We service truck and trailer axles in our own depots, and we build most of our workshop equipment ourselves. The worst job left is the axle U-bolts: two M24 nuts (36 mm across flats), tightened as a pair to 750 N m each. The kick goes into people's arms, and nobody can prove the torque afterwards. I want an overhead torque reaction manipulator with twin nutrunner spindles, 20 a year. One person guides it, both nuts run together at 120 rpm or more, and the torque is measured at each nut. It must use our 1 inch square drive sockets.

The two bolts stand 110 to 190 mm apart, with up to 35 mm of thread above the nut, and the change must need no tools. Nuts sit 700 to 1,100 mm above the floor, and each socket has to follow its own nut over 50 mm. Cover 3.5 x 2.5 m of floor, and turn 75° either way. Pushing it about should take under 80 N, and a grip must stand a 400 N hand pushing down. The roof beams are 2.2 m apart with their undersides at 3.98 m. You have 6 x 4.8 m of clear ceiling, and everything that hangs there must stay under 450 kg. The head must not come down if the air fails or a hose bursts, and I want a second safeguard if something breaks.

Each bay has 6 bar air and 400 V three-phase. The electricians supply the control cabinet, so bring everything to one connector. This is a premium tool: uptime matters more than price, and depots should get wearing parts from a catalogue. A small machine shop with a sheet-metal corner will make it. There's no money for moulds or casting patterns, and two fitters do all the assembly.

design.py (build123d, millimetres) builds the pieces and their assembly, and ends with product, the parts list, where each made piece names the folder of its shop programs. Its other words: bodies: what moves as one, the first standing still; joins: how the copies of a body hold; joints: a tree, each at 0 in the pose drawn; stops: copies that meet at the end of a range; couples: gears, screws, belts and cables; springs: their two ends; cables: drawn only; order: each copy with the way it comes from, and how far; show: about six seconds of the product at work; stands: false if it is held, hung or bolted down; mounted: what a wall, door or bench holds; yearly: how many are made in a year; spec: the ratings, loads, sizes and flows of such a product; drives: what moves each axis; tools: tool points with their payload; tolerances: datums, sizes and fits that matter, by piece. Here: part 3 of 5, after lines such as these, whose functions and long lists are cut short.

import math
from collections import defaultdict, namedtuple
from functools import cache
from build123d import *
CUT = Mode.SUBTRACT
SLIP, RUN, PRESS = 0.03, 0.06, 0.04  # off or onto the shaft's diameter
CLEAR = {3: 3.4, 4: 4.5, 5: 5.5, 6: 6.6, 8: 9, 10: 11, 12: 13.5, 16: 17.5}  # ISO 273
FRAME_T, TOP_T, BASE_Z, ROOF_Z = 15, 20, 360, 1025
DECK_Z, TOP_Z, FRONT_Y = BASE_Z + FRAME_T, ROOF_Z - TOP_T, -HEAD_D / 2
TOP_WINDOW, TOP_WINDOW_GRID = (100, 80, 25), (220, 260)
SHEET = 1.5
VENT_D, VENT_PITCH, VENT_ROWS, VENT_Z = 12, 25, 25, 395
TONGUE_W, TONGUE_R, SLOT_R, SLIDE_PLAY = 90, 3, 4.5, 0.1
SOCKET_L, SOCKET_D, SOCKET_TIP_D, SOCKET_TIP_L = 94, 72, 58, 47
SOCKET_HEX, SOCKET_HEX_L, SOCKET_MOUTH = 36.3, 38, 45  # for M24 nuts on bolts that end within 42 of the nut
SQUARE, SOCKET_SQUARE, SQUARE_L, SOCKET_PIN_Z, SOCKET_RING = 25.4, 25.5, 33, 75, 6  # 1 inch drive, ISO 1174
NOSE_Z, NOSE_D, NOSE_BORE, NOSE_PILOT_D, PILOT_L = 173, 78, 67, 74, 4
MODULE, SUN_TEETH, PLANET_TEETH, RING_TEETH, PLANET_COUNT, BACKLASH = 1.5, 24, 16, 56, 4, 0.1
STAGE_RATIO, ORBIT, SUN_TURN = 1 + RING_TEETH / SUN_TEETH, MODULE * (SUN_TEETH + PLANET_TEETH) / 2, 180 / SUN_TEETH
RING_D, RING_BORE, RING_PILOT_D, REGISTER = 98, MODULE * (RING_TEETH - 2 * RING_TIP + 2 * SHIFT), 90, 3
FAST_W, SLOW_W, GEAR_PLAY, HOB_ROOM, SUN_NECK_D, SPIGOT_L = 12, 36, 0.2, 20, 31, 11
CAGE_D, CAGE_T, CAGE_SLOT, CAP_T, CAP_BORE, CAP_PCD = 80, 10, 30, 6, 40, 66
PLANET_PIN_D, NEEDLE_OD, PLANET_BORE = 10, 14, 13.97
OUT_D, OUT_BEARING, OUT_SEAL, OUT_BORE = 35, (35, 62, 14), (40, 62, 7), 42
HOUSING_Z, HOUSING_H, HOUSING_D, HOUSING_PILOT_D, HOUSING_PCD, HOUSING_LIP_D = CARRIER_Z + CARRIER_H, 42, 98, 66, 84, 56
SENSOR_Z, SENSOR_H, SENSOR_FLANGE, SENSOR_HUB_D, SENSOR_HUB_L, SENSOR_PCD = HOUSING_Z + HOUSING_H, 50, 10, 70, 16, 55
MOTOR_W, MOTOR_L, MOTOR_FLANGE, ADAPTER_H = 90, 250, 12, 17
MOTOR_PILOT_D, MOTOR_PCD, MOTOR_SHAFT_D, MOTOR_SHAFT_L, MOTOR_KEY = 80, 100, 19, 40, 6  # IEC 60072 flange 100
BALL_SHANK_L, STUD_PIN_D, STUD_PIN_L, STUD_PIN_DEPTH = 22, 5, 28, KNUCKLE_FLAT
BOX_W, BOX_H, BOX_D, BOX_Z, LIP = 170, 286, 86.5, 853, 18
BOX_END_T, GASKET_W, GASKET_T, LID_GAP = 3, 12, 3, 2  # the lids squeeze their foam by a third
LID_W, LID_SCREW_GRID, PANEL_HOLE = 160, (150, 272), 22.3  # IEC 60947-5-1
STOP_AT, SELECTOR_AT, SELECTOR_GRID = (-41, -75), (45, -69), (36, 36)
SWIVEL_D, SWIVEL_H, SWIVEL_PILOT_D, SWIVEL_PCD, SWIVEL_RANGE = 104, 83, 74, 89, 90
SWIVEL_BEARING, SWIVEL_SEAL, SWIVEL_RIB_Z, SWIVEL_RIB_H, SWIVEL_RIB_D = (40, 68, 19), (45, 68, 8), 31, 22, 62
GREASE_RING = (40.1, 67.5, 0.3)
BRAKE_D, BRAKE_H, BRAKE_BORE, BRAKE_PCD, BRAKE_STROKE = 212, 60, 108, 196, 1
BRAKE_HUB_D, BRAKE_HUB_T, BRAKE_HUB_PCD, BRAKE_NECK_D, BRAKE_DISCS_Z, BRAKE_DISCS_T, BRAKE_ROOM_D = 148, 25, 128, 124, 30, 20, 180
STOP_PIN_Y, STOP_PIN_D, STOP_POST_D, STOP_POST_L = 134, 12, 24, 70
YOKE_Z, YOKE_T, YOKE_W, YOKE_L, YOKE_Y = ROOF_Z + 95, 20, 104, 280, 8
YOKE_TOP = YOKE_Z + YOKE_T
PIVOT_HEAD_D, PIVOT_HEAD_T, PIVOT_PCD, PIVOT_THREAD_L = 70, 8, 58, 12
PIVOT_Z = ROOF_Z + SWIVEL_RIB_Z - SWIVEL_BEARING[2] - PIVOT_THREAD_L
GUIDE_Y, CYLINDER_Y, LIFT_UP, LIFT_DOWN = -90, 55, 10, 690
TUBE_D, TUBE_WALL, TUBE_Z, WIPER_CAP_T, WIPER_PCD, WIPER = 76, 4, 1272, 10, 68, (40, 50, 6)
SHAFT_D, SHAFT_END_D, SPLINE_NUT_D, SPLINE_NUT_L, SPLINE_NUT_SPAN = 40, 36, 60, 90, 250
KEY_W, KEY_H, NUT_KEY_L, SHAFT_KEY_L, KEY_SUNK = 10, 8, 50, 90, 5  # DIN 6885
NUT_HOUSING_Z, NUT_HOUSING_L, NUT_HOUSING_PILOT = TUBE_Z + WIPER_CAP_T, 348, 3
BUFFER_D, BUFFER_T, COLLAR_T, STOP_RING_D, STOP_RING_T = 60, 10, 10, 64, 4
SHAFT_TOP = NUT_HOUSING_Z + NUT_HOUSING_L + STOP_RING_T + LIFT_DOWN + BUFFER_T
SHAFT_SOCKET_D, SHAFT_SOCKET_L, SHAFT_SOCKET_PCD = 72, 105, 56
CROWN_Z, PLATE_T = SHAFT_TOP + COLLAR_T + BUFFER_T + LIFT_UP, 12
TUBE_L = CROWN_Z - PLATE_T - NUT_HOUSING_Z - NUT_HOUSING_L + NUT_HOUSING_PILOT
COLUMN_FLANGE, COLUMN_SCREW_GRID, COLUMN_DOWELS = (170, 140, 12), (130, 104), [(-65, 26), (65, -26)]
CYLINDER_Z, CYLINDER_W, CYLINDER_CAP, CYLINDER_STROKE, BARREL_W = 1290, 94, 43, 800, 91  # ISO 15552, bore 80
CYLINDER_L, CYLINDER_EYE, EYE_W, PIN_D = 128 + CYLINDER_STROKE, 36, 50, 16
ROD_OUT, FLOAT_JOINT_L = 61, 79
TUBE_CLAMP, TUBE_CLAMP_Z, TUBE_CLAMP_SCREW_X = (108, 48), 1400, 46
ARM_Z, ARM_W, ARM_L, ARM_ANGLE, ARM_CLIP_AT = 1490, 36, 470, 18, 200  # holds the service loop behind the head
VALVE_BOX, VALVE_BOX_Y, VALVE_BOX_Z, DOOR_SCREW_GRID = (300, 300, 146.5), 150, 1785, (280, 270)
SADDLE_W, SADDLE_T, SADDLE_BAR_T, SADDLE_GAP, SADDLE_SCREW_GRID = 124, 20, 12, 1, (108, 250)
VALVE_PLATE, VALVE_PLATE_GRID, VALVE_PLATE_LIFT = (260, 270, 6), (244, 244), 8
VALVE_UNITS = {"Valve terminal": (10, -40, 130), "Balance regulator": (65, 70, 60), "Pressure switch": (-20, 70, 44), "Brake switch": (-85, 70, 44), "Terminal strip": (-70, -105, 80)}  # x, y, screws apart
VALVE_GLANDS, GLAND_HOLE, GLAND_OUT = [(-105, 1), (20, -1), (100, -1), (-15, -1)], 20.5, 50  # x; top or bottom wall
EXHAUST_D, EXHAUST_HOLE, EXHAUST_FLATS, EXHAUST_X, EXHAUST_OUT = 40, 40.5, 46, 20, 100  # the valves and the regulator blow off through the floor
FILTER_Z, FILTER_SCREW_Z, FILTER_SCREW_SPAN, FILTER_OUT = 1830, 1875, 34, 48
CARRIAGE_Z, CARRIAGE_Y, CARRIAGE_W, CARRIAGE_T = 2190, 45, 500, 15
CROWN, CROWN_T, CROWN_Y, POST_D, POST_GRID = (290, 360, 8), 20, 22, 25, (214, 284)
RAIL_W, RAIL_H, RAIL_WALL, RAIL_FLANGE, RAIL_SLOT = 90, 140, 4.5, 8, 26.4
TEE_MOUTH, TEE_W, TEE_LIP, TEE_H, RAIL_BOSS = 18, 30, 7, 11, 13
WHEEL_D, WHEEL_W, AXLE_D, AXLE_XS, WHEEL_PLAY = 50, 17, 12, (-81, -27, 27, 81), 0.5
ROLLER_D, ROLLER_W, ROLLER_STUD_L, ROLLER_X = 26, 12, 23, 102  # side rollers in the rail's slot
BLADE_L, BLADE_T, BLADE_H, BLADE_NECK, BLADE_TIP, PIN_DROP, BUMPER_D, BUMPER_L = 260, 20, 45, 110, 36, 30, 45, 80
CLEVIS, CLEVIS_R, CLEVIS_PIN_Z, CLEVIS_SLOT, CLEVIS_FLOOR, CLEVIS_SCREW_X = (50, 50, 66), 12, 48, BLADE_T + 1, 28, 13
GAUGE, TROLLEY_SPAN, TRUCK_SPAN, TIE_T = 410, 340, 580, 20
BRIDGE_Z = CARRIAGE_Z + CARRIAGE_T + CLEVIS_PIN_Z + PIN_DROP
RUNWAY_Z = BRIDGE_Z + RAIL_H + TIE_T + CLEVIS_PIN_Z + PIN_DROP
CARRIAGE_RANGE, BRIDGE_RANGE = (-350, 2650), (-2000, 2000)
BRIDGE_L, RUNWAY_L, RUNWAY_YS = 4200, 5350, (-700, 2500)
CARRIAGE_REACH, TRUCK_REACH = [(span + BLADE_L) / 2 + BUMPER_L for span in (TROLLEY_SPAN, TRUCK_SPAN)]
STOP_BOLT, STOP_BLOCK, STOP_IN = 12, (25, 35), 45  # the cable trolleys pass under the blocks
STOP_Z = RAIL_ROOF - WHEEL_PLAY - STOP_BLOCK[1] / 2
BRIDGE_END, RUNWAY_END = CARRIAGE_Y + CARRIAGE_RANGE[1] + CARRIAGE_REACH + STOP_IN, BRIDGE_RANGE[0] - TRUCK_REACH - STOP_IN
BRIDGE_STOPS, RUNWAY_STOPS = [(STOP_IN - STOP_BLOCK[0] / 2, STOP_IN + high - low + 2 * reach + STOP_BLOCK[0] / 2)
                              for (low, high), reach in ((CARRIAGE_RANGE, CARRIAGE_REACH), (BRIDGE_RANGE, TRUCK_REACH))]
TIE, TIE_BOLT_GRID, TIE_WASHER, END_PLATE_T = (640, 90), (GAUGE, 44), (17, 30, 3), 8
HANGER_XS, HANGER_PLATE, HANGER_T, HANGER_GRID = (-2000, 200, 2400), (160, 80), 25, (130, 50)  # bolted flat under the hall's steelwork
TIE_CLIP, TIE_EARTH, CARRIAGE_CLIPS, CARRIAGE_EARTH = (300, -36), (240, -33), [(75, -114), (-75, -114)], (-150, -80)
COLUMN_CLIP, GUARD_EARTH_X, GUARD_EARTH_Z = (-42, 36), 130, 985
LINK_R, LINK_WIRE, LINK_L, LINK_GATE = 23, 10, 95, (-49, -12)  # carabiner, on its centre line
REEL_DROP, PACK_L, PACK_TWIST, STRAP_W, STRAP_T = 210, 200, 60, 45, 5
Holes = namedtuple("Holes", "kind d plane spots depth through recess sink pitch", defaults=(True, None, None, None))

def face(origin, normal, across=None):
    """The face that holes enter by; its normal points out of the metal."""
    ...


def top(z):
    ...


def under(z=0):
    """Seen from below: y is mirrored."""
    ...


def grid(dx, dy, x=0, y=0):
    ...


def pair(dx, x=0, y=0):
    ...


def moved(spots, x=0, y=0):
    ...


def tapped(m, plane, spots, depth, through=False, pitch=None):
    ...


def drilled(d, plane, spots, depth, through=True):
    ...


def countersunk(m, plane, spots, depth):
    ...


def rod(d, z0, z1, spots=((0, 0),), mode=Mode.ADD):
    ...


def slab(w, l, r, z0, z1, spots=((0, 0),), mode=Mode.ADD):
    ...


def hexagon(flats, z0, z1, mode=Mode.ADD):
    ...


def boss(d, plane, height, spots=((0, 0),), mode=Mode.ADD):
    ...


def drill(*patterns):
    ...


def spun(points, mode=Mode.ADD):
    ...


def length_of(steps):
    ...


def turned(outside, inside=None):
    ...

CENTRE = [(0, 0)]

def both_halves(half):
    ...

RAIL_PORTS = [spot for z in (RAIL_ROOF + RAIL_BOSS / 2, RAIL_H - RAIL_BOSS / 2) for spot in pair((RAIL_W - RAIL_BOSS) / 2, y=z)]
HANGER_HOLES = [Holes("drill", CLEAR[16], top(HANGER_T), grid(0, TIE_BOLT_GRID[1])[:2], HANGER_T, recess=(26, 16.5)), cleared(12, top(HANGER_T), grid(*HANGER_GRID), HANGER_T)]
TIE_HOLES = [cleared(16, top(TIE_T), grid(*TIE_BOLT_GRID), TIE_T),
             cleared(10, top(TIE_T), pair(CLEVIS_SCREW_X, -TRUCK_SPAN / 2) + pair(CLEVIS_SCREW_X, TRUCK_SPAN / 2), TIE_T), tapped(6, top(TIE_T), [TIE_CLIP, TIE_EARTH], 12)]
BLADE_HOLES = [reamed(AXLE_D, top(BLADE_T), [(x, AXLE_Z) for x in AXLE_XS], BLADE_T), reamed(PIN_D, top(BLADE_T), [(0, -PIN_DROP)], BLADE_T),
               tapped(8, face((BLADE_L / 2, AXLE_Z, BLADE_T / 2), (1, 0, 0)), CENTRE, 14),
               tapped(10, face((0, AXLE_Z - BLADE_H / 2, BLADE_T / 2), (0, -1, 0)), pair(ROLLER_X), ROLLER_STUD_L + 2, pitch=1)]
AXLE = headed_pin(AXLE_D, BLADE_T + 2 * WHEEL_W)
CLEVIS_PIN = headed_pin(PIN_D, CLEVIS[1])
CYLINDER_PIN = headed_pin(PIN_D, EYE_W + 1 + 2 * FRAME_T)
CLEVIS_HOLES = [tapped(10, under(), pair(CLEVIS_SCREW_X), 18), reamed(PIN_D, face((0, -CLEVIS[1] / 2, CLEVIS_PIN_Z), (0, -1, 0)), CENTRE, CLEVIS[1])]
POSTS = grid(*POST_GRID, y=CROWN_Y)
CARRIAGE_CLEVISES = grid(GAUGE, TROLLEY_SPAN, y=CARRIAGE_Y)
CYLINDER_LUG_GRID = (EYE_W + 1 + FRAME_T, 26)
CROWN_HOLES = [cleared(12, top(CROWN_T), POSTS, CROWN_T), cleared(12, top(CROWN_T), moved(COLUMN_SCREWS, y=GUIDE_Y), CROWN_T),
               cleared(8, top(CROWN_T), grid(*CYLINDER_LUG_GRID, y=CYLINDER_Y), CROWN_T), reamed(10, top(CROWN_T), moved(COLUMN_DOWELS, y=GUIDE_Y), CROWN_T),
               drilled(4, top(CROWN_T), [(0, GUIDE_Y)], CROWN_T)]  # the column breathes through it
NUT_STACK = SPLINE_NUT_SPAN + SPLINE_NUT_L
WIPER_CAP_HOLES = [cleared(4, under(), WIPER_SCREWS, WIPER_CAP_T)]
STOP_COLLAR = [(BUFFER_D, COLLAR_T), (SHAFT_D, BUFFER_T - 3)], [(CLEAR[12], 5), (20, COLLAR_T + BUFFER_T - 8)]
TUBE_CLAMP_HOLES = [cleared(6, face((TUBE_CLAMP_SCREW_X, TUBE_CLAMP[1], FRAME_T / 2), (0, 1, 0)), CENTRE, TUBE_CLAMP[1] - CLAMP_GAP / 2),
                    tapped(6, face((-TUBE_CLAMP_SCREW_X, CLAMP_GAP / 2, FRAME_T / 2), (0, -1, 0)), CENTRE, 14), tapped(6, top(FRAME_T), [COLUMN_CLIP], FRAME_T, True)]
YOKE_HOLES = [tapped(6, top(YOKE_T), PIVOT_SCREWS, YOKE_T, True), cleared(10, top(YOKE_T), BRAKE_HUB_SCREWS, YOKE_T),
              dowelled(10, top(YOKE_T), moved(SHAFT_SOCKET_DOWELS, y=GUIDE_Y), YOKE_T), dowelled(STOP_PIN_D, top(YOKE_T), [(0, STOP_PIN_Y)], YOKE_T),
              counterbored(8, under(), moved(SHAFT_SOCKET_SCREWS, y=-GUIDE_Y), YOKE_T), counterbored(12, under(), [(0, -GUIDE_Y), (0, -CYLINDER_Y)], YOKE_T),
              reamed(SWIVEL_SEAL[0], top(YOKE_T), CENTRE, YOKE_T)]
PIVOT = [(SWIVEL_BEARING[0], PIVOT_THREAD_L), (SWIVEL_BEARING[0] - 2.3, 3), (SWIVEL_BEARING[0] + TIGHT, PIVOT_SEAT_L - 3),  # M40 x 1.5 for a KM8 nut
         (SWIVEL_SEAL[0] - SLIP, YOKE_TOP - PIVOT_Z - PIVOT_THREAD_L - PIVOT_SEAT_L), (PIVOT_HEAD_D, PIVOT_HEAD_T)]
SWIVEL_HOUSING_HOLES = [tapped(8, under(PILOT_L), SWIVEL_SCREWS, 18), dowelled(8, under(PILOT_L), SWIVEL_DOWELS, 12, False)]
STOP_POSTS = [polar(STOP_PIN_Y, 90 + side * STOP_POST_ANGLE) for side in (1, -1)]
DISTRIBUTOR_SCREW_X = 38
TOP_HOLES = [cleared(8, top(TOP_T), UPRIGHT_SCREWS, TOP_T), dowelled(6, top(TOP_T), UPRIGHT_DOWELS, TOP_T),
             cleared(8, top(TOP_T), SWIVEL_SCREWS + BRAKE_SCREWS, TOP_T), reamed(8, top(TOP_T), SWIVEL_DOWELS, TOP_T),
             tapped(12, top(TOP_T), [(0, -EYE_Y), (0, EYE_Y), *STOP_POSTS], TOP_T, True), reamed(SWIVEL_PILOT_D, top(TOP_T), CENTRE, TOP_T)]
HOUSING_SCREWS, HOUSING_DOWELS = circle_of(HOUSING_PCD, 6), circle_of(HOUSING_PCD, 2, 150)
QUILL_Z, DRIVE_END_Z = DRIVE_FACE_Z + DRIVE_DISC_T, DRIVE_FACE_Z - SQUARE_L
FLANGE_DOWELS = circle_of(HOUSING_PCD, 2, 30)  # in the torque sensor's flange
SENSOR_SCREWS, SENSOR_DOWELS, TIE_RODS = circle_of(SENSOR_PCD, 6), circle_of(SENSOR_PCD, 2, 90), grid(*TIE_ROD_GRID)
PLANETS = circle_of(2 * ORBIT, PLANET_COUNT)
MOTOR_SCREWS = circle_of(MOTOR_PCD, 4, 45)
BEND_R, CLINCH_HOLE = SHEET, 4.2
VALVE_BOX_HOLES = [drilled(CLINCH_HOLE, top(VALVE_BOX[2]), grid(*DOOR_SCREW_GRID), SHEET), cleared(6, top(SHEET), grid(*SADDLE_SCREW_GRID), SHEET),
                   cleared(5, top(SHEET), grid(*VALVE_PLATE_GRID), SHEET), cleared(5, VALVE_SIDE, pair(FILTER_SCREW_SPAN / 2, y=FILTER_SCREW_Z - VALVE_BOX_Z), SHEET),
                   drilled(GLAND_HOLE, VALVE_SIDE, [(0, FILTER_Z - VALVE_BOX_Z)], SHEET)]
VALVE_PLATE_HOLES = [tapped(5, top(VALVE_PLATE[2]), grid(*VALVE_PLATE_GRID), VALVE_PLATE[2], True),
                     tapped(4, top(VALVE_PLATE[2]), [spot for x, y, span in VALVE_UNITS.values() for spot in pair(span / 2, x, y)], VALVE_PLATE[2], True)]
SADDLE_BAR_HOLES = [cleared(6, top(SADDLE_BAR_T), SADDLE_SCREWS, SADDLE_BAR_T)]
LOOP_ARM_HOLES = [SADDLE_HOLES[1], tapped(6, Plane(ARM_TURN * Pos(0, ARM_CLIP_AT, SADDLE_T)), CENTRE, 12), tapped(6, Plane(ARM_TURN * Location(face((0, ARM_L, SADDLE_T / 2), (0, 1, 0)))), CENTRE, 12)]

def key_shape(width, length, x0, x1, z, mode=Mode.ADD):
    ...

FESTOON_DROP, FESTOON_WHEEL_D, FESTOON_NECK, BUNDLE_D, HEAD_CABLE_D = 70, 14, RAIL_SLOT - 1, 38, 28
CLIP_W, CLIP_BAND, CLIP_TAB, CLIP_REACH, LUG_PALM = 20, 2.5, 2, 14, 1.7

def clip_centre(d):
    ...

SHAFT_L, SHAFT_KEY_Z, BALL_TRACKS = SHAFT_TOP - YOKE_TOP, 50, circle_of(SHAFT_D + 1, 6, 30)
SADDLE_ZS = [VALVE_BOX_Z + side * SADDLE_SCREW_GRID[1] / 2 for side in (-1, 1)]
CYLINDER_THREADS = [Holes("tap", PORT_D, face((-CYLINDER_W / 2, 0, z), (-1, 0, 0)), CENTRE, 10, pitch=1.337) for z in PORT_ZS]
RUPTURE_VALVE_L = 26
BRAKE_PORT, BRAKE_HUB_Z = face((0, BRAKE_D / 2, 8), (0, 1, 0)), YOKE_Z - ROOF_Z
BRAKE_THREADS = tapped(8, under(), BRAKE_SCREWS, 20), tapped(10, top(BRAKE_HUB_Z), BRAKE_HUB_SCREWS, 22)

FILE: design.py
def brake_body():
    with BuildPart() as part:
        turned([(BRAKE_D, BRAKE_H)], [(BRAKE_BORE, 12), (BRAKE_ROOM_D, BRAKE_DISCS_Z + BRAKE_DISCS_T - 12), (BRAKE_NECK_D + 2, BRAKE_H - BRAKE_DISCS_Z - BRAKE_DISCS_T)])
        boss(12, BRAKE_PORT, 14)  # push-in fitting
        drill(BRAKE_THREADS[0])
    return part.part


def brake_hub():
    with BuildPart() as part:
        rod(BRAKE_HUB_D, BRAKE_HUB_Z - BRAKE_HUB_T, BRAKE_HUB_Z)
        rod(BRAKE_NECK_D, BRAKE_DISCS_Z, BRAKE_HUB_Z)
        rod(BRAKE_ROOM_D - 2, BRAKE_DISCS_Z, BRAKE_DISCS_Z + BRAKE_DISCS_T)
        rod(BRAKE_BORE, 0, BRAKE_HUB_Z, mode=CUT)
        drill(BRAKE_THREADS[1])
    return part.part


def brake_piston():
    with BuildPart() as part:
        rod(BRAKE_ROOM_D - 0.2, 12 + BRAKE_STROKE, BRAKE_DISCS_Z)
        rod(BRAKE_BORE + 2, 0, BRAKE_DISCS_Z, mode=CUT)
    return part.part


SENSOR_SOCKET = Rot(0, 0, 150) * Pos(38, 0, SENSOR_H / 2 - 2) * Rot(0, 90, 0)
SENSOR_THREADS = tapped(8, top(SENSOR_H), SENSOR_SCREWS, 14), tapped(12, Plane(SENSOR_SOCKET), CENTRE, 8, pitch=1)


def torque_sensor():
    """A plain flange below and a tapped hub above."""
    with BuildPart() as part:
        rod(OUT_BEARING[1] - SLIDE_PLAY, -REGISTER, SENSOR_H)
        rod(HOUSING_D, 0, SENSOR_FLANGE)
        rod(SENSOR_HUB_D, SENSOR_H - SENSOR_HUB_L, SENSOR_H)
        boss(14, Plane(SENSOR_SOCKET), -10)
        boss(12, Plane(SENSOR_SOCKET), -8, mode=CUT)
        rod(OUT_BORE, -REGISTER, SENSOR_H, mode=CUT)
        rod(CLEAR[8], 0, SENSOR_FLANGE, HOUSING_SCREWS, CUT)
        rod(8, 0, SENSOR_FLANGE, FLANGE_DOWELS, CUT)
        rod(8, SENSOR_H - 14, SENSOR_H, SENSOR_SCREWS + SENSOR_DOWELS, CUT)
    return part.part


MOTOR_SOCKETS = Holes("tap", 23, face((MOTOR_W / 2 + 12, 0, MOTOR_L - 22), (1, 0, 0)), pair(18), 10, pitch=1)


def motor_stator():
    with BuildPart() as part:
        slab(MOTOR_W, MOTOR_W, 6, 0, MOTOR_FLANGE)
        with BuildSketch(Plane.XY.offset(MOTOR_FLANGE)) as frame:
            Rectangle(MOTOR_W, MOTOR_W)
            chamfer(frame.vertices(), 30)
        extrude(amount=MOTOR_L - MOTOR_FLANGE)
        rod(MOTOR_PILOT_D - SLIP, -REGISTER, 0)
        boss(27, MOTOR_SOCKETS.plane, -26, MOTOR_SOCKETS.spots)
        rod(7, 0, MOTOR_FLANGE, MOTOR_SCREWS, CUT)
        rod(44.2, 19.9, 190.1, mode=CUT)
        rod(20.06, -REGISTER, 20, mode=CUT)
        drill(MOTOR_SOCKETS)
    return part.part


def motor_rotor():
    with BuildPart() as part:
        rod(44, 20, 190)
        rod(20, -REGISTER, 20)
        rod(MOTOR_SHAFT_D, -MOTOR_SHAFT_L, -REGISTER)
        key_shape(MOTOR_KEY, 28, 6, MOTOR_SHAFT_D / 2 + 2.5, -MOTOR_SHAFT_L / 2)
    return part.part


def plug(thread, d, length):
    with BuildPart() as part:
        rod(thread, -7, 0)
        turned([(d, length / 3), (d - 3, length / 2), (d - 6, length / 6)])
    return part.part


def clamping_lever():
    with BuildPart() as part:
        rod(6, -25, 0)
        rod(10, 0, 4)
        spun([(0, 4), (7, 4), (6, 19), (5, 20), (0, 20)])
        for x, z, w, h in [(0, 14, 8.5, 7), (45, 23, 9, 5.5)]:
            with BuildSketch(Plane((x, 0, z), (0, 1, 0), (1, 0, 0))):
                RectangleRounded(w, h, 2)
        loft()
    return part.part


def crank_handle():
    with BuildPart() as part:
        rod(6, -8, 0)
        spun([(0, 0), (6, 0), (7, 6), (9, 60), (7.5, 63), (4.5, 63), (4.5, 61), (0, 61)])
    return part.part


def eye_bolt():
    with BuildPart() as part:
        rod(12, -20.5, 0)
        rod(30, 0, 10)
        with Locations((0, 0, 27)):
            Torus(21, 5.9, rotation=(90, 0, 90))
    return part.part


def oval(r, straight, wire, plane):
    """A closed link whose upper bow is centred on the plane's origin."""
    with Locations(plane):
        for y, turn in ((0, 0), (-straight, 180)):
            with Locations(Pos(0, y) * Rot(0, 0, turn)):
                Torus(r, wire / 2, major_angle=180, align=None)
        with Locations((-r, -straight / 2), (r, -straight / 2)):
            Cylinder(wire / 2, straight, rotation=(90, 0, 0))


def carabiner():
    with BuildPart() as part:
        oval(LINK_R, LINK_L - 2 * LINK_R, LINK_WIRE, Plane.XZ)
        rod(2 * LINK_WIRE, *LINK_GATE, [(LINK_R, 0)], CUT)
    return part.part


def carabiner_gate():
    with BuildPart() as part:
        rod(LINK_WIRE, *LINK_GATE, [(LINK_R, 0)])
        rod(16, -44, -20, [(LINK_R, 0)])  # screw sleeve
    return part.part


def reel_eye():
    bow = LINK_R - LINK_L - 5
    with BuildPart() as part:
        oval(14, 40, 8, Plane.YZ.shift_origin((0, 0, bow)))
        rod(18, 45 - REEL_DROP, bow - 53)
    return part.part


def reel_case():
    with BuildPart() as part:
        with BuildSketch(Plane.XZ):
            with Locations((0, -REEL_DROP)):
                Polygon(*both_halves([(24, -48), (50, -8), (50, 14), (20, 45)]), align=None)
        extrude(amount=56, both=True)
        fillet(part.edges(), 6)
        slab(34, 62, 3, -48 - REEL_DROP, -20 - REEL_DROP, mode=CUT)
    return part.part

def strap_loop():
    with BuildPart() as part:
        with Locations((0, 0, LINK_R + 4)):
            Torus(17, 8, rotation=(0, 90, 0))
        slab(30, 20, 6, LINK_R + 16, LINK_R + 32)
    return part.part


def shock_pack():
    with BuildPart() as part:
        with BuildSketch(Plane.XY.offset(LINK_R + 32)):
            Rectangle(52, 32, rotation=PACK_TWIST)
        extrude(amount=PACK_L - LINK_R - 32)
        fillet(part.edges(), 6)
    return part.part


LEGEND_T = 1.5


def legend_holder():
    with BuildPart() as part:
        rod(30, 0, LEGEND_T)
        slab(30, 39, 0, 0, LEGEND_T, [(0, 19.5)])
        slab(25, 18, 0, 0.7, LEGEND_T, [(0, 28)], CUT)
        rod(PANEL_HOLE, 0, LEGEND_T, mode=CUT)
    return part.part


def legend_label():
    with BuildPart() as part:
        slab(25, 18, 0, 0.7, LEGEND_T, [(0, 28)])
    return part.part


def lamp_body():
    with BuildPart() as part:
        rod(29, 0, 3)
        rod(22, -42, 0)
        slab(10, 13, 0, -42, -33, pair(6), CUT)
    return part.part


def lamp_lens():
    with BuildPart() as part:
        rod(27, 3, 12)
        fillet(part.edges().sort_by(Axis.Z)[-1], 3.6)
    return part.part


def blanking_plug():
    with BuildPart() as part:
        rod(28, 0, 3)
        fillet(part.edges().sort_by(Axis.Z)[-1], 1.5)
        rod(22, -10, 0)
    return part.part


def stop_body():
    with BuildPart() as part:
        rod(29.5, 0, 11)
        rod(22, -13, 0)
    return part.part


def stop_head():
    with BuildPart() as part:
        rod(40, 20, 39)
        fillet(part.edges().sort_by(Axis.Z)[-1], 8)
        rod(18, 11, 20)
    return part.part


def stop_contacts():
    with BuildPart() as part:
        slab(29.5, 29.5, 2, -19, -13)
        slab(9.7, 38, 0, -47, -19, pair(5))
    return part.part


def selector_plate():
    with BuildPart() as part:
        slab(48, 48, 3, 0, 5)
        slab(46, 46, 2, 4, 5, mode=CUT)
        rod(8, 0, 4, mode=CUT)
        drill(countersunk(4, top(4), grid(*SELECTOR_GRID), 4))
    return part.part


def selector_dial():
    with BuildPart() as part:
        slab(46, 46, 2, 4, 5)
        with BuildSketch(Plane.XY.offset(5)), PolarLocations(19, 4, 15, 180):
            Rectangle(4, 1)
        extrude(amount=-0.4, mode=CUT)
        rod(8, 4, 5, mode=CUT)
    return part.part


def selector_body():
    with BuildPart() as part:
        slab(43, 43, 4, -39, -SHEET)
        rod(6, -SHEET, 12)
        rod(4, -14, -SHEET, grid(*SELECTOR_GRID), CUT)
    return part.part


def selector_knob():
    with BuildPart() as part:
        rod(24, 5.3, 9)
        with BuildSketch(Plane.XY.offset(9)):
            SlotOverall(34, 9, rotation=15)
        extrude(amount=16, taper=3)
        rod(6, 5, 12, mode=CUT)
    return part.part


def box_socket():
    with BuildPart() as part:
        rod(20, -10, 0)
        rod(26, 0, 8)
        rod(18, 0.5, 8, mode=CUT)
    return part.part


def handle_button():
    with BuildPart() as part:
        rod(17, 0, 9)
        fillet(part.edges().sort_by(Axis.Z)[-1], 4)
        rod(12, -12, 0)
    return part.part


def clinch_nut():
    with BuildPart() as part:
        rod(6.3, 0, 1.5)
        rod(CLINCH_HOLE, -0.9, 0)
        rod(3, -0.9, 1.5, mode=CUT)
    return part.part


def side_connector():
    with BuildPart() as part:
        slab(36, 56, 4, 0, 34)
        rod(5, 0, 12, [(0, -VENT_PITCH / 2), (0, VENT_PITCH / 2)], CUT)
    return part.part


def distributor():
    with BuildPart() as part:
        slab(90, 28, 4, 0, 14)
        rod(12, 14, 22, pair(20) + CENTRE)
        rod(CLEAR[4], 0, 14, pair(DISTRIBUTOR_SCREW_X), CUT)
    return part.part


def gland():
    with BuildPart() as part:
        rod(20, -9, 0)
        hexagon(24, 0, 5)
        rod(22, 5, 20)
        rod(12, -9, 20, mode=CUT)
    return part.part


def exhaust_vent():
    with BuildPart() as part:
        rod(EXHAUST_D, -9, 0)
        hexagon(EXHAUST_FLATS, 0, 6)
        rod(32, -9, 6, mode=CUT)
    return part.part


def foot(name, width):
    span = VALVE_UNITS[name][2]
    slab(span + 12, width, 2, 0, 4)
    rod(CLEAR[4], 0, 4, pair(span / 2), CUT)


VALVES = [(27 * (k - 1.5), 0) for k in range(4)]  # swivel brake, dump, float, lift
COILS = [*moved(VALVES, y=48), *moved(VALVES[3:], y=-48)]


def valve_terminal():
    with BuildPart() as part:
        foot("Valve terminal", 60)
        slab(112, 60, 0, 4, 26)
        slab(22, 66, 1, 26, 60, VALVES)
        slab(20, 30, 2, 28, 74, COILS)
    return part.part


def balance_regulator():
    with BuildPart() as part:
        foot("Balance regulator", 44)
        slab(44, 44, 4, 4, 50)
        rod(36, 50, 82)
        rod(26, 82, 104)
        boss(40, face((0, 22, 30), (0, 1, 0)), 24)  # gauge
    return part.part


def pressure_switch():
    with BuildPart() as part:
        foot("Pressure switch", 30)
        slab(30, 30, 2, 4, 44)
    return part.part


def terminal_strip():
    with BuildPart() as part:
        foot("Terminal strip", 24)
        slab(5, 22, 0, 4, 26, [(5.5 * (k - 5.5), 0) for k in range(12)])
    return part.part


FILTER_THREADS = tapped(5, face((-FILTER_OUT, 0, FILTER_SCREW_Z - FILTER_Z), (-1, 0, 0)), pair(FILTER_SCREW_SPAN / 2), 6, True)
BOWL_THREAD = tapped(39, under(-22), CENTRE, 11, True, 1.5)


def filter_regulator():
    with BuildPart() as part:
        slab(50, 50, 6, -22, 30)
        rod(42, 30, 58)
        rod(36, 58, 92)
        slab(6, 50, 0, 32, 58, [(3 - FILTER_OUT, 0)])  # bracket
        slab(FILTER_OUT, 50, 0, 32, 36, [(-FILTER_OUT / 2, 0)])
        boss(18, face((25, 0, 0), (1, 0, 0)), 28)
        boss(18, face((-25, 0, 0), (-1, 0, 0)), 32)
        drill(FILTER_THREADS, BOWL_THREAD)
    return part.part


def filter_bowl():
    with BuildPart() as part:
        spun([(0, -112), (5, -112), (5, -96), (14, -90), (21, -74), (21, -22), (19.5, -22), (19.5, -14), (17.5, -14), (17.5, -73), (12, -88), (0, -92)])
    return part.part


RING_GROOVE_Z, RING_GROOVE_D = SOCKET_PIN_Z - SOCKET_RING / 2 - 0.5, SOCKET_D - 2 * SOCKET_RING + 2


def impact_socket():
    with BuildPart() as part:
        turned([(SOCKET_TIP_D, SOCKET_TIP_L), (SOCKET_D, RING_GROOVE_Z - SOCKET_TIP_L), (RING_GROOVE_D, SOCKET_RING + 1), (SOCKET_D, SOCKET_L - RING_GROOVE_Z - SOCKET_RING - 1)])
        hexagon(SOCKET_HEX, 0, SOCKET_HEX_L, CUT)
        Cone(SOCKET_MOUTH / 2, 0, SOCKET_MOUTH / 2 * math.tan(math.radians(30)), align=(Align.CENTER, Align.CENTER, Align.MIN), mode=CUT)  # leads onto the nut
        rod(30, SOCKET_HEX_L, DRIVE_END_Z - 2, mode=CUT)
        slab(SOCKET_SQUARE, SOCKET_SQUARE, 0, SOCKET_HEX_L, SOCKET_L, mode=CUT)
        drill(drilled(6.2, face((SOCKET_D / 2, 0, SOCKET_PIN_Z), (1, 0, 0)), CENTRE, SOCKET_D))
    return part.part


def socket_ring():
    with BuildPart() as part:
        Torus((RING_GROOVE_D + SOCKET_RING) / 2, SOCKET_RING / 2)
    return part.part


# ---------------------------------------------------------------- where each copy sits, in the order of assembly

# Socket screws are class 12.9 (button and countersunk heads 10.9), bolts and rods 8.8; all go in with threadlocker. Gears, splines and slides are greased.
SCREWS = {
    "Hanger screw": ("ISO4762", 16, 25), "End plate screw": ("ISO4762", 6, 20), "Stop bolt": ("ISO4017", STOP_BOLT, 110), "Tie bolt": ("ISO4017", 16, 40),
    "Clevis screw": ("ISO4762", 10, 30), "Post screw": ("ISO4762", 12, 35), "Column screw": ("ISO4762", 12, 25), "Frame screw": ("ISO4762", 8, 30),
    "Bracket screw": ("ISO4762", 8, 25), "Wiper screw": ("ISO4762", 4, 20), "Long M6 screw": ("ISO4762", 6, 60), "Clamp screw": ("ISO4762", 6, 25),
    "Roof screw": ("ISO4762", 8, 35), "Motor screw": ("ISO4762", 6, 20), "Nose screw": ("ISO4762", 10, 35), "Lug screw": ("ISO4762", 8, 60),
    "Nut screw": ("ISO4762", 4, 16), "Spindle screw": ("ISO4762", 8, 65), "Cap screw": ("ISO10642", 4, 16), "Gearbox tie rod": ("ROD", 6, 200),
    "Set screw": ("ISO4026", 5, 6), "Guard screw": ("ISO7380", 4, 8), "Lid screw": ("ISO7380", 3, 8), "Handle screw": ("ISO4762", 8, 20),
    "Clip screw": ("ISO4762", 6, 12), "Box screw": ("ISO4762", 6, 16), "Plate screw": ("ISO7380", 5, 16), "Filter screw": ("ISO7380", 5, 8),
    "Connector screw": ("ISO7380", 5, 12), "Block screw": ("ISO4762", 4, 25), "Truck screw": ("ISO4762", 10, 35), "Valve screw": ("ISO7380", 4, 10),
    "Earth screw": ("ISO4762", 6, 10), "Earth stud": ("ISO7380", 6, 12), "Block set screw": ("ISO4026", 4, 4), "Stem screw": ("ISO4762", 5, 30)}
DOWELS = {"Frame dowel": (6, 24), "Column dowel": (10, 24)}
HARD_DOWELS = {"Short planet pin": (PLANET_PIN_D, 28), "Long planet pin": (PLANET_PIN_D, 50), "Cap dowel": (6, 16), "Spindle dowel": (8, 18), "Hub dowel": (8, 26),
               "Swivel dowel": (8, 20), "Yoke dowel": (10, 30), "Stop pin": (STOP_PIN_D, 55), "Stud pin": (STUD_PIN_D, STUD_PIN_L)}

LIFT_FORCE, LIFT_PEAK, HAND_FORCE = 2170, 2720, 400  # N: the cylinder's rod side at 4.8 and 6 bar; a hand's full force
MOTOR_STALL, MOTOR_PEAK, GEAR_EFFICIENCY = 5.4, 24, 0.91  # N m; all three stages
BRAKE_FORCE = 9000  # N on its piston at 6 bar
SPINDLE_RATED, SPINDLE_PEAK = math.floor(MOTOR_STALL * STAGE_RATIO**3 * GEAR_EFFICIENCY), 750  # N m; the drive stops short of the motor's 809
AT, BODIES, JOINS, ORDER, GROUPS = defaultdict(list), defaultdict(list), [], [], []
JOINTS, COUPLES, STOPS, SPRINGS, DRIVES, TOOLS = [], [], [], [], [], []
X, Y, UP, DOWN, FLIP, TURN = (1, 0, 0), (0, 1, 0), (0, 0, 1), (0, 0, -1), Rot(180, 0, 0), Rot(0, 0, 90)
FACING, AWAY, ACROSS = Rot(90, 0, 0), Location(Plane((0, 0, 0), (-1, 0, 0), Y)), Location(Plane.YZ)


def heading(place, way):
    return [round(v, 5) + 0 for v in (place * Pos(*way)).position - place.position]


def point(place, x=0, y=0, z=0):
    return [round(v, 3) for v in (place * Pos(x, y, z)).position]


def copy_of(name, body, place):
    AT[name].append(place)
    BODIES[body].append(f"{name}-{len(AT[name])}")
    return BODIES[body][-1]


def by_path(step, place, *moves):
    """Gives a step several straight moves, from its place outward, in that place's own axes."""
    del step["from"], step["travel"]
    step["path"] = [heading(place, move) for move in moves]


def put(steps, name, body, places, travel=0, way=UP, join=None):
    """Adds copies that come along a direction of their own; gives the last one's name."""
    step = None
    for place in places if isinstance(places, list) else [places]:
        copy = copy_of(name, body, place)
        if step is None or step["from"] != heading(place, way):
            step = {"put": [], "from": heading(place, way), "travel": travel or SCREWS.get(name, (0, 0, 20))[2] + 2}
            steps.append(step)
        step["put"].append(copy)
        if join:
            JOINS.append([copy, *join])
    return copy


def put_from_sides(steps, name, body, places):
    """Upright screws under an overhang: each comes in from its own side, then down."""
    for side in (-1, 1):
        put(steps, name, body, [at for at in places if at.position.X * side > 0])
        by_path(steps[-1], Pos(0, 0, 0), (0, 0, SCREWS[name][2] + 10), (side * 100, 0, 0))


def unit(steps, parts, place, travel, way=UP):
    """Adds the parts of one bought unit, each on its body."""
    copies = [copy_of(name, body, place) for name, body in parts.items()]
    steps.append({"put": copies, "from": heading(place, way), "travel": travel})
    return copies


def mount(steps, label, group, way, travel):
    GROUPS.append(label)
    label = f"{label} {GROUPS.count(label)}"
    steps += [{"group": label, "steps": group}, {"put": [f"@{label}"], "from": list(way), "travel": travel}]


def over(place, spots, z=0, turn=Rot(0, 0, 0)):
    return [place * Pos(x, y, z) * turn for x, y in spots]


def seats(place, holes, lift=0):
    return over(place * Location(holes.plane), holes.spots, lift - (holes.recess[1] if holes.recess else 0))


def joint(name, kind, on, moves, at, axis, span=None, **more):
    JOINTS.append({"name": name, "type": kind, "on": on, "moves": moves, "at": list(at), "axis": list(axis), **({"range": list(span)} if span else {}), **more})


def pin_through(steps, name, sizes, body, heads):
    """Headed pins, each kept by a circlip; heads: where their heads bear."""
    shank = length_of(sizes[:-1])
    for at in heads:
        pin = put(steps, name, body, at * Pos(0, 0, -shank), shank + 2)
        put(steps, "Axle circlip" if sizes is AXLE else "Pin circlip", body, at * Pos(0, 0, sizes[0][1] + 0.05 - shank), 8, DOWN, (pin, "snap"))


def clip(steps, body, at, name="Bundle clip", d=BUNDLE_D):
    """Gives the middle of the cable in it."""
    put(steps, name, body, at)
    put(steps, "Clip screw", body, at * Pos(0, 0, CLIP_TAB))
    return point(at, *clip_centre(d))


def earth(steps, body, at):
    put(steps, "Earth lug", body, at)
    put(steps, "Earth screw", body, at * Pos(0, 0, LUG_PALM))


def trolley(steps, body, at, screws, plate_t):
    """at: on the rail's underside, x along the rail toward the end that the buffer faces; gives the buffer."""
    seat = at * Pos(0, 0, -PIN_DROP - CLEVIS_PIN_Z)
    put(steps, "Clevis", body, seat)
    put(steps, screws, body, seats(seat, CLEVIS_HOLES[0], plate_t))
    group, blade = [], at * Pos(0, BLADE_T / 2, 0) * FACING
    put(group, "Trolley blade", body, blade)
    axles = BLADE_HOLES[0].spots
    put(group, "Wheel", body, over(blade, axles, BLADE_T) + over(blade, axles, 0, FLIP))
    pin_through(group, "Trolley axle", AXLE, body, over(blade, axles, BLADE_T + WHEEL_W))
    put(group, "Side roller", body, seats(blade, BLADE_HOLES[3]), ROLLER_STUD_L + 2)
    buffer = put(group, "Bumper", body, seats(blade, BLADE_HOLES[2]))
    mount(steps, "trolley", group, UP, 60)
    pin_through(steps, "Clevis pin", CLEVIS_PIN, body, seats(seat, CLEVIS_HOLES[1]))
    return buffer


def close_rail(steps, body, at, length, stops):
    """A stop block on a through bolt and a cover at each end; gives the blocks."""
    blocks = []
    for along, way in zip(stops, (-1, 1)):
        blocks.append(put(steps, "Stop block", body, at * Pos(along, 0, STOP_Z) * TURN, along + 20 if way < 0 else length - along + 20, (0, -way, 0)))
        put(steps, "Stop bolt", body, at * Pos(along, -RAIL_W / 2, STOP_Z) * FACING)
        put(steps, "Stop nut", body, at * Pos(along, RAIL_W / 2, STOP_Z) * AWAY, 25)
    for end in (at * Rot(0, 0, 180) * ACROSS, at * Pos(length, 0, 0) * ACROSS):
        put(steps, "End plate", body, end)
        put(steps, "End plate screw", body, over(end, RAIL_PORTS, END_PLATE_T))
    return blocks


def festoon(on, drive, track, anchor, tow, count, turn, way):
    """Cable trolleys that share the span between the bundle's end clamp and the body that tows it."""
    hooks = [(on, anchor)]
    for k in range(1, count + 1):
        share, name = k / (count + 1), f"{drive} festoon {k}"
        at = [a + (b - a) * share for a, b in zip(anchor, tow)]
        put(ORDER, "Cable trolley", name, Pos(*at) * Pos(0, 0, FESTOON_DROP) * turn, 2500, way)
        joint(name, "slide", on, name, at, heading(turn, X))
        COUPLES.append({"follows": name, "drive": drive, "ratio": share, "cable": True})  # the bundle tows them one after another
        hooks.append((name, at))
    ORDER[-count:] = ORDER[-count:][::-1]
    put(ORDER, "End clamp", on, Pos(*anchor) * Pos(0, 0, FESTOON_DROP) * turn, 80, way, (track, "clamp"))
    return hooks


def hang_runway():
    rails = [Pos(RUNWAY_END, y, RUNWAY_Z) for y in RUNWAY_YS]
    hangers = [Pos(x, y, RUNWAY_Z + RAIL_H) * TURN for y in RUNWAY_YS for x in HANGER_XS]
    put(ORDER, "Runway rail", "runway", rails)
    put(ORDER, "Slot nut", "runway", [place for at in hangers for place in over(at, HANGER_HOLES[0].spots, -TEE_LIP, TURN)], RUNWAY_L, X)
    put(ORDER, "Hanger plate", "runway", hangers)
    put(ORDER, "Hanger screw", "runway", [seat for at in hangers for seat in seats(at, HANGER_HOLES[0])], 45)
    return rails


def hang_bridge(runway):
    group, bumpers = [], []
    rails = [Pos(x, BRIDGE_END, BRIDGE_Z) * Rot(0, 0, -90) for x, _ in pair(GAUGE / 2)]
    ties = [Pos(0, y, BRIDGE_Z + RAIL_H) for y in RUNWAY_YS]
    put(group, "Bridge rail", "bridge", rails)
    put(group, "Slot nut", "bridge", [at for tie in ties for at in over(tie, grid(*TIE_BOLT_GRID), -TEE_LIP, TURN)], BRIDGE_L, X)
    for tie in ties:
        put(group, "Bridge tie", "bridge", tie)
        put(group, "Tie washer", "bridge", seats(tie, TIE_HOLES[0]))
        put(group, "Tie bolt", "bridge", seats(tie, TIE_HOLES[0], TIE_WASHER[2]))
        bumpers = [trolley(group, "bridge", tie * Rot(0, 0, turn) * Pos(TRUCK_SPAN / 2, 0, TIE_T + CLEVIS_PIN_Z + PIN_DROP), "Truck screw", TIE_T) for turn in (180, 0)]
    tow = clip(group, "bridge", ties[0] * Pos(*TIE_CLIP, TIE_T))
    earth(group, "bridge", ties[0] * Pos(*TIE_EARTH, TIE_T) * Rot(0, 0, -90))
    mount(ORDER, "bridge", group, (-1, 0, 0), TRUCK_REACH - RUNWAY_END + 10)
    joint("bridge", "slide", "runway", "bridge", (0, RUNWAY_YS[0], RUNWAY_Z), X, BRIDGE_RANGE)
    hooks = festoon("runway", "bridge", "Runway rail-1", *[(x, RUNWAY_YS[0], RUNWAY_Z - FESTOON_DROP) for x in (RUNWAY_END + RUNWAY_L - 30, TRUCK_REACH)], 3, Rot(0, 0, 0), X)
    blocks = [close_rail(ORDER, "runway", at, RUNWAY_L, RUNWAY_STOPS) for at in runway][1]
    STOPS.extend({"joint": "bridge", "at": end, "between": pieces} for end, *pieces in zip(BRIDGE_RANGE, bumpers, blocks))
    put(ORDER, "Supply connector", "runway", SUPPLY)
    return rails, [*hooks, ("bridge", tow)]


def build_column():
    steps, at = [], Pos(0, GUIDE_Y, 0)
    housing_at, flange_at = at * Pos(0, 0, NUT_HOUSING_Z), at * Pos(0, 0, CROWN_Z - PLATE_T)
    housing = put(steps, "Nut housing", "carriage", housing_at)
    landing = put(steps, "Stop ring", "carriage", housing_at * Pos(0, 0, NUT_HOUSING_L), join=(housing, "weld"))  # three tacks
    tube = put(steps, "Column tube", "carriage", flange_at * Pos(0, 0, -TUBE_L), join=(housing, "weld"))  # butt weld, ground flush
    flange = put(steps, "Column flange", "carriage", flange_at, join=(tube, "weld"))  # fillet weld all round
    put(steps, "Column dowel", "carriage", over(flange_at, COLUMN_DOWELS), join=(flange, "press"))
    put(steps, "Nut circlip", "carriage", housing_at * Pos(0, 0, NUT_STACK), NUT_HOUSING_L, DOWN)
    for z in (SPLINE_NUT_SPAN, SPLINE_NUT_L, 0):  # the lower two take most of the torque
        keyed = []
        guide = put(keyed, "Spline nut", "carriage", housing_at * Pos(0, 0, z))
        put(keyed, "Nut key", "carriage", housing_at * Pos(SPLINE_NUT_D / 2 - KEY_SUNK, 0, z + SPLINE_NUT_L / 2), way=X, join=(guide, "press"))
        mount(steps, "keyed nut", keyed, DOWN, NUT_HOUSING_L)
        if z == SPLINE_NUT_SPAN:
            put(steps, "Nut spacer", "carriage", housing_at * Pos(0, 0, 2 * SPLINE_NUT_L), NUT_HOUSING_L, DOWN)
    capped, cap_at = [], at * Pos(0, 0, TUBE_Z)
    cap = put(capped, "Wiper cap", "carriage", cap_at)
    put(capped, "Wiper", "carriage", housing_at * FLIP, way=DOWN, join=(cap, "press"))
    mount(steps, "wiper cap", capped, DOWN, 20)
    put(steps, "Wiper screw", "carriage", seats(cap_at, WIPER_CAP_HOLES[0]))
    shaft, end = [], at * Pos(0, 0, SHAFT_TOP)
    put(shaft, "Spline shaft", "lift", at * Pos(0, 0, YOKE_TOP))
    lower = put(shaft, "Lift buffer", "lift", end * Pos(0, 0, -BUFFER_T))
    collar = put(shaft, "Stop collar", "lift", end, join=(lower, "glue"))
    put(shaft, "Column screw", "lift", end * Pos(0, 0, STOP_COLLAR[1][0][1]), 40)
    upper = put(shaft, "Lift buffer", "lift", end * Pos(0, 0, COLLAR_T), join=(collar, "glue"))
    mount(steps, "spline shaft", shaft, UP, CROWN_Z - YOKE_TOP + 20)
    put(steps, "Shaft key", "lift", [at * Rot(0, 0, turn) * Pos(SHAFT_END_D / 2 - KEY_SUNK, 0, YOKE_TOP + SHAFT_KEY_Z) for turn in (0, 180)], way=X, join=("Spline shaft-1", "press"))
    STOPS.extend([{"joint": "lift", "at": -LIFT_DOWN, "between": [lower, landing]}, {"joint": "lift", "at": LIFT_UP, "between": [upper, "Crown plate-1"]}])
    return steps


def build_crown():
    steps, at = [], Pos(0, 0, CROWN_Z)
    put(steps, "Crown plate", "carriage", at)
    eye = CYLINDER * Pos(0, 0, CYLINDER_L + CYLINDER_EYE)
    put(steps, "Cylinder lug", "carriage", over(eye, pair(CYLINDER_LUG_GRID[0] / 2, -FRAME_T / 2), 0, ACROSS), way=(0, -1, 0))
    put(steps, "Roof screw", "carriage", seats(at, CROWN_HOLES[2]))
    barrel, piston, _ = unit(steps, {"Lift cylinder": "carriage", "Lift rod": "lift", "Top switch": "carriage"}, CYLINDER, 60, DOWN)
    pin_through(steps, "Cylinder pin", CYLINDER_PIN, "carriage", [eye * Pos((CYLINDER_LUG_GRID[0] + FRAME_T) / 2, 0, 0) * ACROSS])
    put(steps, "Silencer", "carriage", seats(CYLINDER, CYLINDER_THREADS[1]))
    mount(steps, "column", build_column(), DOWN, 30)
    put(steps, "Post screw", "carriage", seats(at, CROWN_HOLES[1]))
    joint("lift", "slide", "carriage", "lift", (0, GUIDE_Y, TUBE_Z), UP, (-LIFT_DOWN, LIFT_UP))
    DRIVES.append({"joint": "lift", "by": [barrel, piston], "rated": LIFT_FORCE, "peak": LIFT_PEAK, "speed": 300, "brake": False})
    return steps


def hang_carriage(rails):
    group, at = [], Pos(0, 0, CARRIAGE_Z)
    joint("carriage", "slide", "bridge", "carriage", (0, CARRIAGE_Y, BRIDGE_Z), Y, CARRIAGE_RANGE)
    put(group, "Carriage plate", "carriage", at)
    bumpers = [trolley(group, "carriage", Pos(x, y, BRIDGE_Z) * Rot(0, 0, 90 if y > CARRIAGE_Y else -90), "Clevis screw", CARRIAGE_T) for x, y in CARRIAGE_CLEVISES]
    put(group, "Post", "carriage", over(at, POSTS, CARRIAGE_T))
    put(group, "Post screw", "carriage", over(at, POSTS, 0, FLIP))
    mount(group, "crown", build_crown(), UP, CROWN_Z - YOKE_TOP + 20)
    put(group, "Post screw", "carriage", over(Pos(0, 0, CROWN_Z), POSTS, CROWN_T))
    put(group, "Rupture valve", "carriage", seats(CYLINDER, CYLINDER_THREADS[0]))
    put(group, "Blocking valve", "carriage", seats(CYLINDER, CYLINDER_THREADS[0], RUPTURE_VALVE_L))
    mount(ORDER, "carriage", group, (0, -1, 0), BRIDGE_L - CARRIAGE_RANGE[1] + 10)
    hooks = festoon("bridge", "carriage", "Bridge rail-2", *[(GAUGE / 2, y, BRIDGE_Z - FESTOON_DROP) for y in (BRIDGE_END - BRIDGE_L + 30, CARRIAGE_Y - CARRIAGE_REACH)], 2, TURN, (-1, 0, 0))
    blocks = [close_rail(ORDER, "bridge", place, BRIDGE_L, BRIDGE_STOPS) for place in rails][0]
    STOPS.extend({"joint": "carriage", "at": end, "between": pieces} for end, *pieces in zip(CARRIAGE_RANGE, bumpers, blocks[::-1]))
    halves = [Pos(0, GUIDE_Y, TUBE_CLAMP_Z) * Rot(0, 0, turn) for turn in (90, 270)]
    put(ORDER, "Tube clamp", "carriage", halves, 50, Y, ("Nut housing-1", "clamp"))
    put(ORDER, "Long M6 screw", "carriage", [seats(half, TUBE_CLAMP_HOLES[0])[0] for half in halves])
    earth(ORDER, "carriage", at * Pos(*CARRIAGE_EARTH) * FLIP * TURN)
    clips = [*over(at, CARRIAGE_CLIPS, 0, FLIP * TURN), halves[0] * Pos(*COLUMN_CLIP, FRAME_T) * Rot(0, 0, 180)]
    return hooks, [clip(ORDER, "carriage", place) for place in clips]


def clinch_lips(steps, body, box, at, spacing, depth):
    for side in (-1, 1):
        put(steps, "Clinch nut", body, over(at, [spot for spot in grid(*spacing) if spot[0] * side > 0], depth - SHEET, FLIP), join=(box, "press"))
        by_path(steps[-1], at, (0, 0, -5), (-side * LIP, 0, 0), (0, 0, 20))


def weld_box(steps, name, body, at, height):
    """The channel and its two ends, welded all round and dressed flush; gives the channel."""
    box = put(steps, name, body, at)
    put(steps, f"{name} top", body, at * Pos(0, height / 2, 0) * FACING, way=DOWN, join=(box, "weld"))
    put(steps, f"{name} floor", body, at * Pos(0, BOX_END_T - height / 2, 0) * FACING, join=(box, "weld"))
    return box


def fit_through(steps, name, body, at, kept_by="Gland nut"):
    """A gland, vent or socket in a box's end, with its nut inside."""
    put(steps, name, body, at)
    put(steps, kept_by, body, at * Pos(0, 0, -BOX_END_T) * FLIP, 12)


def clamp_fork(name, z):
    bar = Pos(0, CYLINDER_Y - BARREL_W / 2, z + SADDLE_T / 2) * FACING
    put(ORDER, name, "carriage", Pos(0, CYLINDER_Y, z), BARREL_W + 10, Y, ("Lift cylinder-1", "clamp"))
    put(ORDER, "Saddle bar", "carriage", bar, SADDLE_W, X, ("Lift cylinder-1", "clamp"))
    put(ORDER, "Clamp screw", "carriage", seats(bar, SADDLE_BAR_HOLES[0]))


def fit_loop_arm():
    """Gives the middle of the bundle in each of its two clips, and the way it runs there."""
    clamp_fork("Loop arm", ARM_Z)
    clips = [seats(Pos(0, CYLINDER_Y, ARM_Z), holes)[0] for holes in LOOP_ARM_HOLES[1:]]
    return [(clip(ORDER, "carriage", at, "Loop clip", HEAD_CABLE_D), heading(at, Y)) for at in clips]


def fit_valve_box():
    for z in SADDLE_ZS:
        clamp_fork("Box saddle", z - SADDLE_T / 2)
    group, at = [], VALVE_AT
    box = weld_box(group, "Valve box", "carriage", at, VALVE_BOX[1])
    clinch_lips(group, "carriage", box, at, DOOR_SCREW_GRID, VALVE_BOX[2])
    unit(group, dict.fromkeys(("Filter regulator", "Filter bowl"), "carriage"), FILTER, 22, X)
    put(group, "Filter screw", "carriage", [seat * FLIP for seat in seats(at, VALVE_BOX_HOLES[3], -SHEET)])
    by_path(group[-1], at, (2 * LIP, 0, 0), (0, 0, VALVE_BOX[2]))
    for x, wall in VALVE_GLANDS:
        fit_through(group, "Gland", "carriage", at * Location(face((-x, wall * VALVE_BOX[1] / 2, GLAND_OUT), (0, wall, 0))))
    fit_through(group, "Exhaust vent", "carriage", at * Location(face((-EXHAUST_X, -VALVE_BOX[1] / 2, EXHAUST_OUT), (0, -1, 0))), "Vent nut")
    mount(ORDER, "valve box", group, Y, 30)
    put(ORDER, "Box screw", "carriage", seats(at, VALVE_BOX_HOLES[1]))
    put(ORDER, "Plate spacer", "carriage", seats(at, VALVE_BOX_HOLES[2]))
    panel, plate = [], at * Pos(0, 0, SHEET + VALVE_PLATE_LIFT)
    put(panel, "Valve plate", "carriage", plate)
    for name, (x, y, _) in VALVE_UNITS.items():
        put(panel, name, "carriage", plate * Pos(x, y, VALVE_PLATE[2]))
    put(panel, "Valve screw", "carriage", seats(plate, VALVE_PLATE_HOLES[1], 4))
    mount(ORDER, "valve panel", panel, Y, VALVE_BOX[2])
    put(ORDER, "Plate screw", "carriage", over(at, grid(*VALVE_PLATE_GRID), 0, FLIP))
    door, door_at = [], at * Pos(0, 0, VALVE_BOX[2] + LID_GAP)
    sheet = put(door, "Valve door", "carriage", door_at)
    put(door, "Door gasket", "carriage", door_at, way=DOWN, join=(sheet, "glue"))
    mount(ORDER, "door", door, Y, 20)
    put(ORDER, "Lid screw", "carriage", over(door_at, grid(*DOOR_SCREW_GRID), SHEET))

def fit_swivel():
    steps, yoke_at, roof = [], Pos(0, 0, YOKE_Z), Pos(0, 0, ROOF_Z)
    yoke = put(steps, "Yoke", "lift", yoke_at)
    put(steps, "Yoke dowel", "lift", seats(yoke_at, YOKE_HOLES[2], -15), join=(yoke, "press"))
    stop = put(steps, "Stop pin", "lift", Pos(0, STOP_PIN_Y, YOKE_TOP - HARD_DOWELS["Stop pin"][1]), 60, DOWN, (yoke, "press"))
    put(steps, "Shaft socket", "lift", Pos(0, GUIDE_Y, YOKE_TOP))
    put(steps, "Bracket screw", "lift", seats(yoke_at, YOKE_HOLES[4]), 40)
    pivot = put(steps, "Pivot", "lift", Pos(0, 0, PIVOT_Z), length_of(PIVOT))
    put(steps, "Clamp screw", "lift", seats(yoke_at, YOKE_HOLES[0], PIVOT_HEAD_T))
    put(ORDER, "Rod nut", "lift", Pos(0, CYLINDER_Y, YOKE_TOP + FLOAT_JOINT_L), 45, DOWN)
    put(ORDER, "Floating joint", "lift", Pos(0, CYLINDER_Y, YOKE_TOP), 35, DOWN)
    mount(ORDER, "yoke", steps, DOWN, SHAFT_SOCKET_L + 5)
    put(ORDER, "Column screw", "lift", seats(yoke_at, YOKE_HOLES[5]), 45)
    brake, discs, piston = unit(ORDER, {"Brake body": "head", "Brake hub": "lift", "Brake piston": "brake piston"}, roof, 110, DOWN)
    put_from_sides(ORDER, "Truck screw", "lift", seats(yoke_at, YOKE_HOLES[1]))

    hub, at, rib = [], Pos(0, 0, ROOF_Z - PILOT_L), ROOF_Z + SWIVEL_RIB_Z
    housing = put(hub, "Swivel housing", "head", at)
    for place in (Pos(0, 0, rib + SWIVEL_RIB_H), Pos(0, 0, rib) * FLIP):
        cup, cone = unit(hub, {"Swivel bearing cup": "head", "Swivel bearing cone": "lift"}, place, 40)
        JOINS.extend([[cup, housing, "press"], [cone, pivot, "press"]])
    put(hub, "Swivel seal", "head", roof * Pos(0, 0, SWIVEL_H) * FLIP, way=DOWN, join=(housing, "press"))
    put(hub, "Swivel dowel", "head", seats(at, SWIVEL_HOUSING_HOLES[1], -11), join=(housing, "press"))
    mount(ORDER, "swivel", hub, DOWN, 110)
    under_cone = Pos(0, 0, PIVOT_Z + PIVOT_THREAD_L) * FLIP
    put(ORDER, "Grease ring", "lift", under_cone)
    put(ORDER, "Pivot nut", "lift", under_cone * Pos(0, 0, GREASE_RING[2]))
    edged, plate_at = [], Pos(0, 0, TOP_Z)
    plate = put(edged, "Top plate", "head", plate_at)
    put(edged, "Window edging", "head", over(plate_at, grid(*TOP_WINDOW_GRID)), 25, join=(plate, "glue"))
    posts = [put(edged, "Stop post", "head", at, 25) for at in over(plate_at, STOP_POSTS)]
    mount(ORDER, "top plate", edged, DOWN, 100)
    put(ORDER, "Roof screw", "head", over(plate_at, TOP_HOLES[2].spots, 0, FLIP))
    joint("brake", "slide", "head", "brake piston", (0, 0, ROOF_Z + BRAKE_DISCS_Z), DOWN, (0, BRAKE_STROKE))
    joint("swivel", "hinge", "lift", "head", (0, 0, rib), UP, (-SWIVEL_RANGE, SWIVEL_RANGE), after={"brake": BRAKE_STROKE}, holds_by=[brake, discs])
    DRIVES.append({"joint": "brake", "by": [brake, piston], "rated": BRAKE_FORCE, "peak": BRAKE_FORCE, "speed": 20, "brake": False})
    STOPS.extend({"joint": "swivel", "at": side * SWIVEL_RANGE, "between": [post, stop]} for side, post in zip((-1, 1), posts))


def fill_cage(steps, stage, body, cage, at, wide, turns, drive):
    """Four planets on needles and pins, over the floor "at"; turns: the carrier's for each of the joint "drive". Gives the planets."""
    width, pin, name = (SLOW_W, "Long planet pin", "Wide planet") if wide else (FAST_W, "Short planet pin", "Narrow planet")
    put(steps, pin, body, over(at, PLANETS, (width + 2 * GEAR_PLAY + CAP_T - CAGE_T - HARD_DOWELS[pin][1]) / 2), 60, join=(cage, "press"))
    planets = []
    for k, place in enumerate(over(at, PLANETS, GEAR_PLAY), 1):
        group, own = [], f"{stage} planet {k}"
        planets.append(put(group, name, own, place))
        for z in range(0, width, FAST_W):
            put(group, "Planet needles", own, place * Pos(0, 0, z), width + 2, join=(planets[-1], "press"))
        mount(steps, "planet", group, UP, 50)
        joint(own, "hinge", body, own, point(place, z=width / 2), DOWN)
        COUPLES.append({"follows": own, "drive": drive, "ratio": -turns * RING_TEETH / PLANET_TEETH, "between": [planets[-1], f"Ring gear-{len(AT['Output shaft'])}"], "planet": True})
    return planets
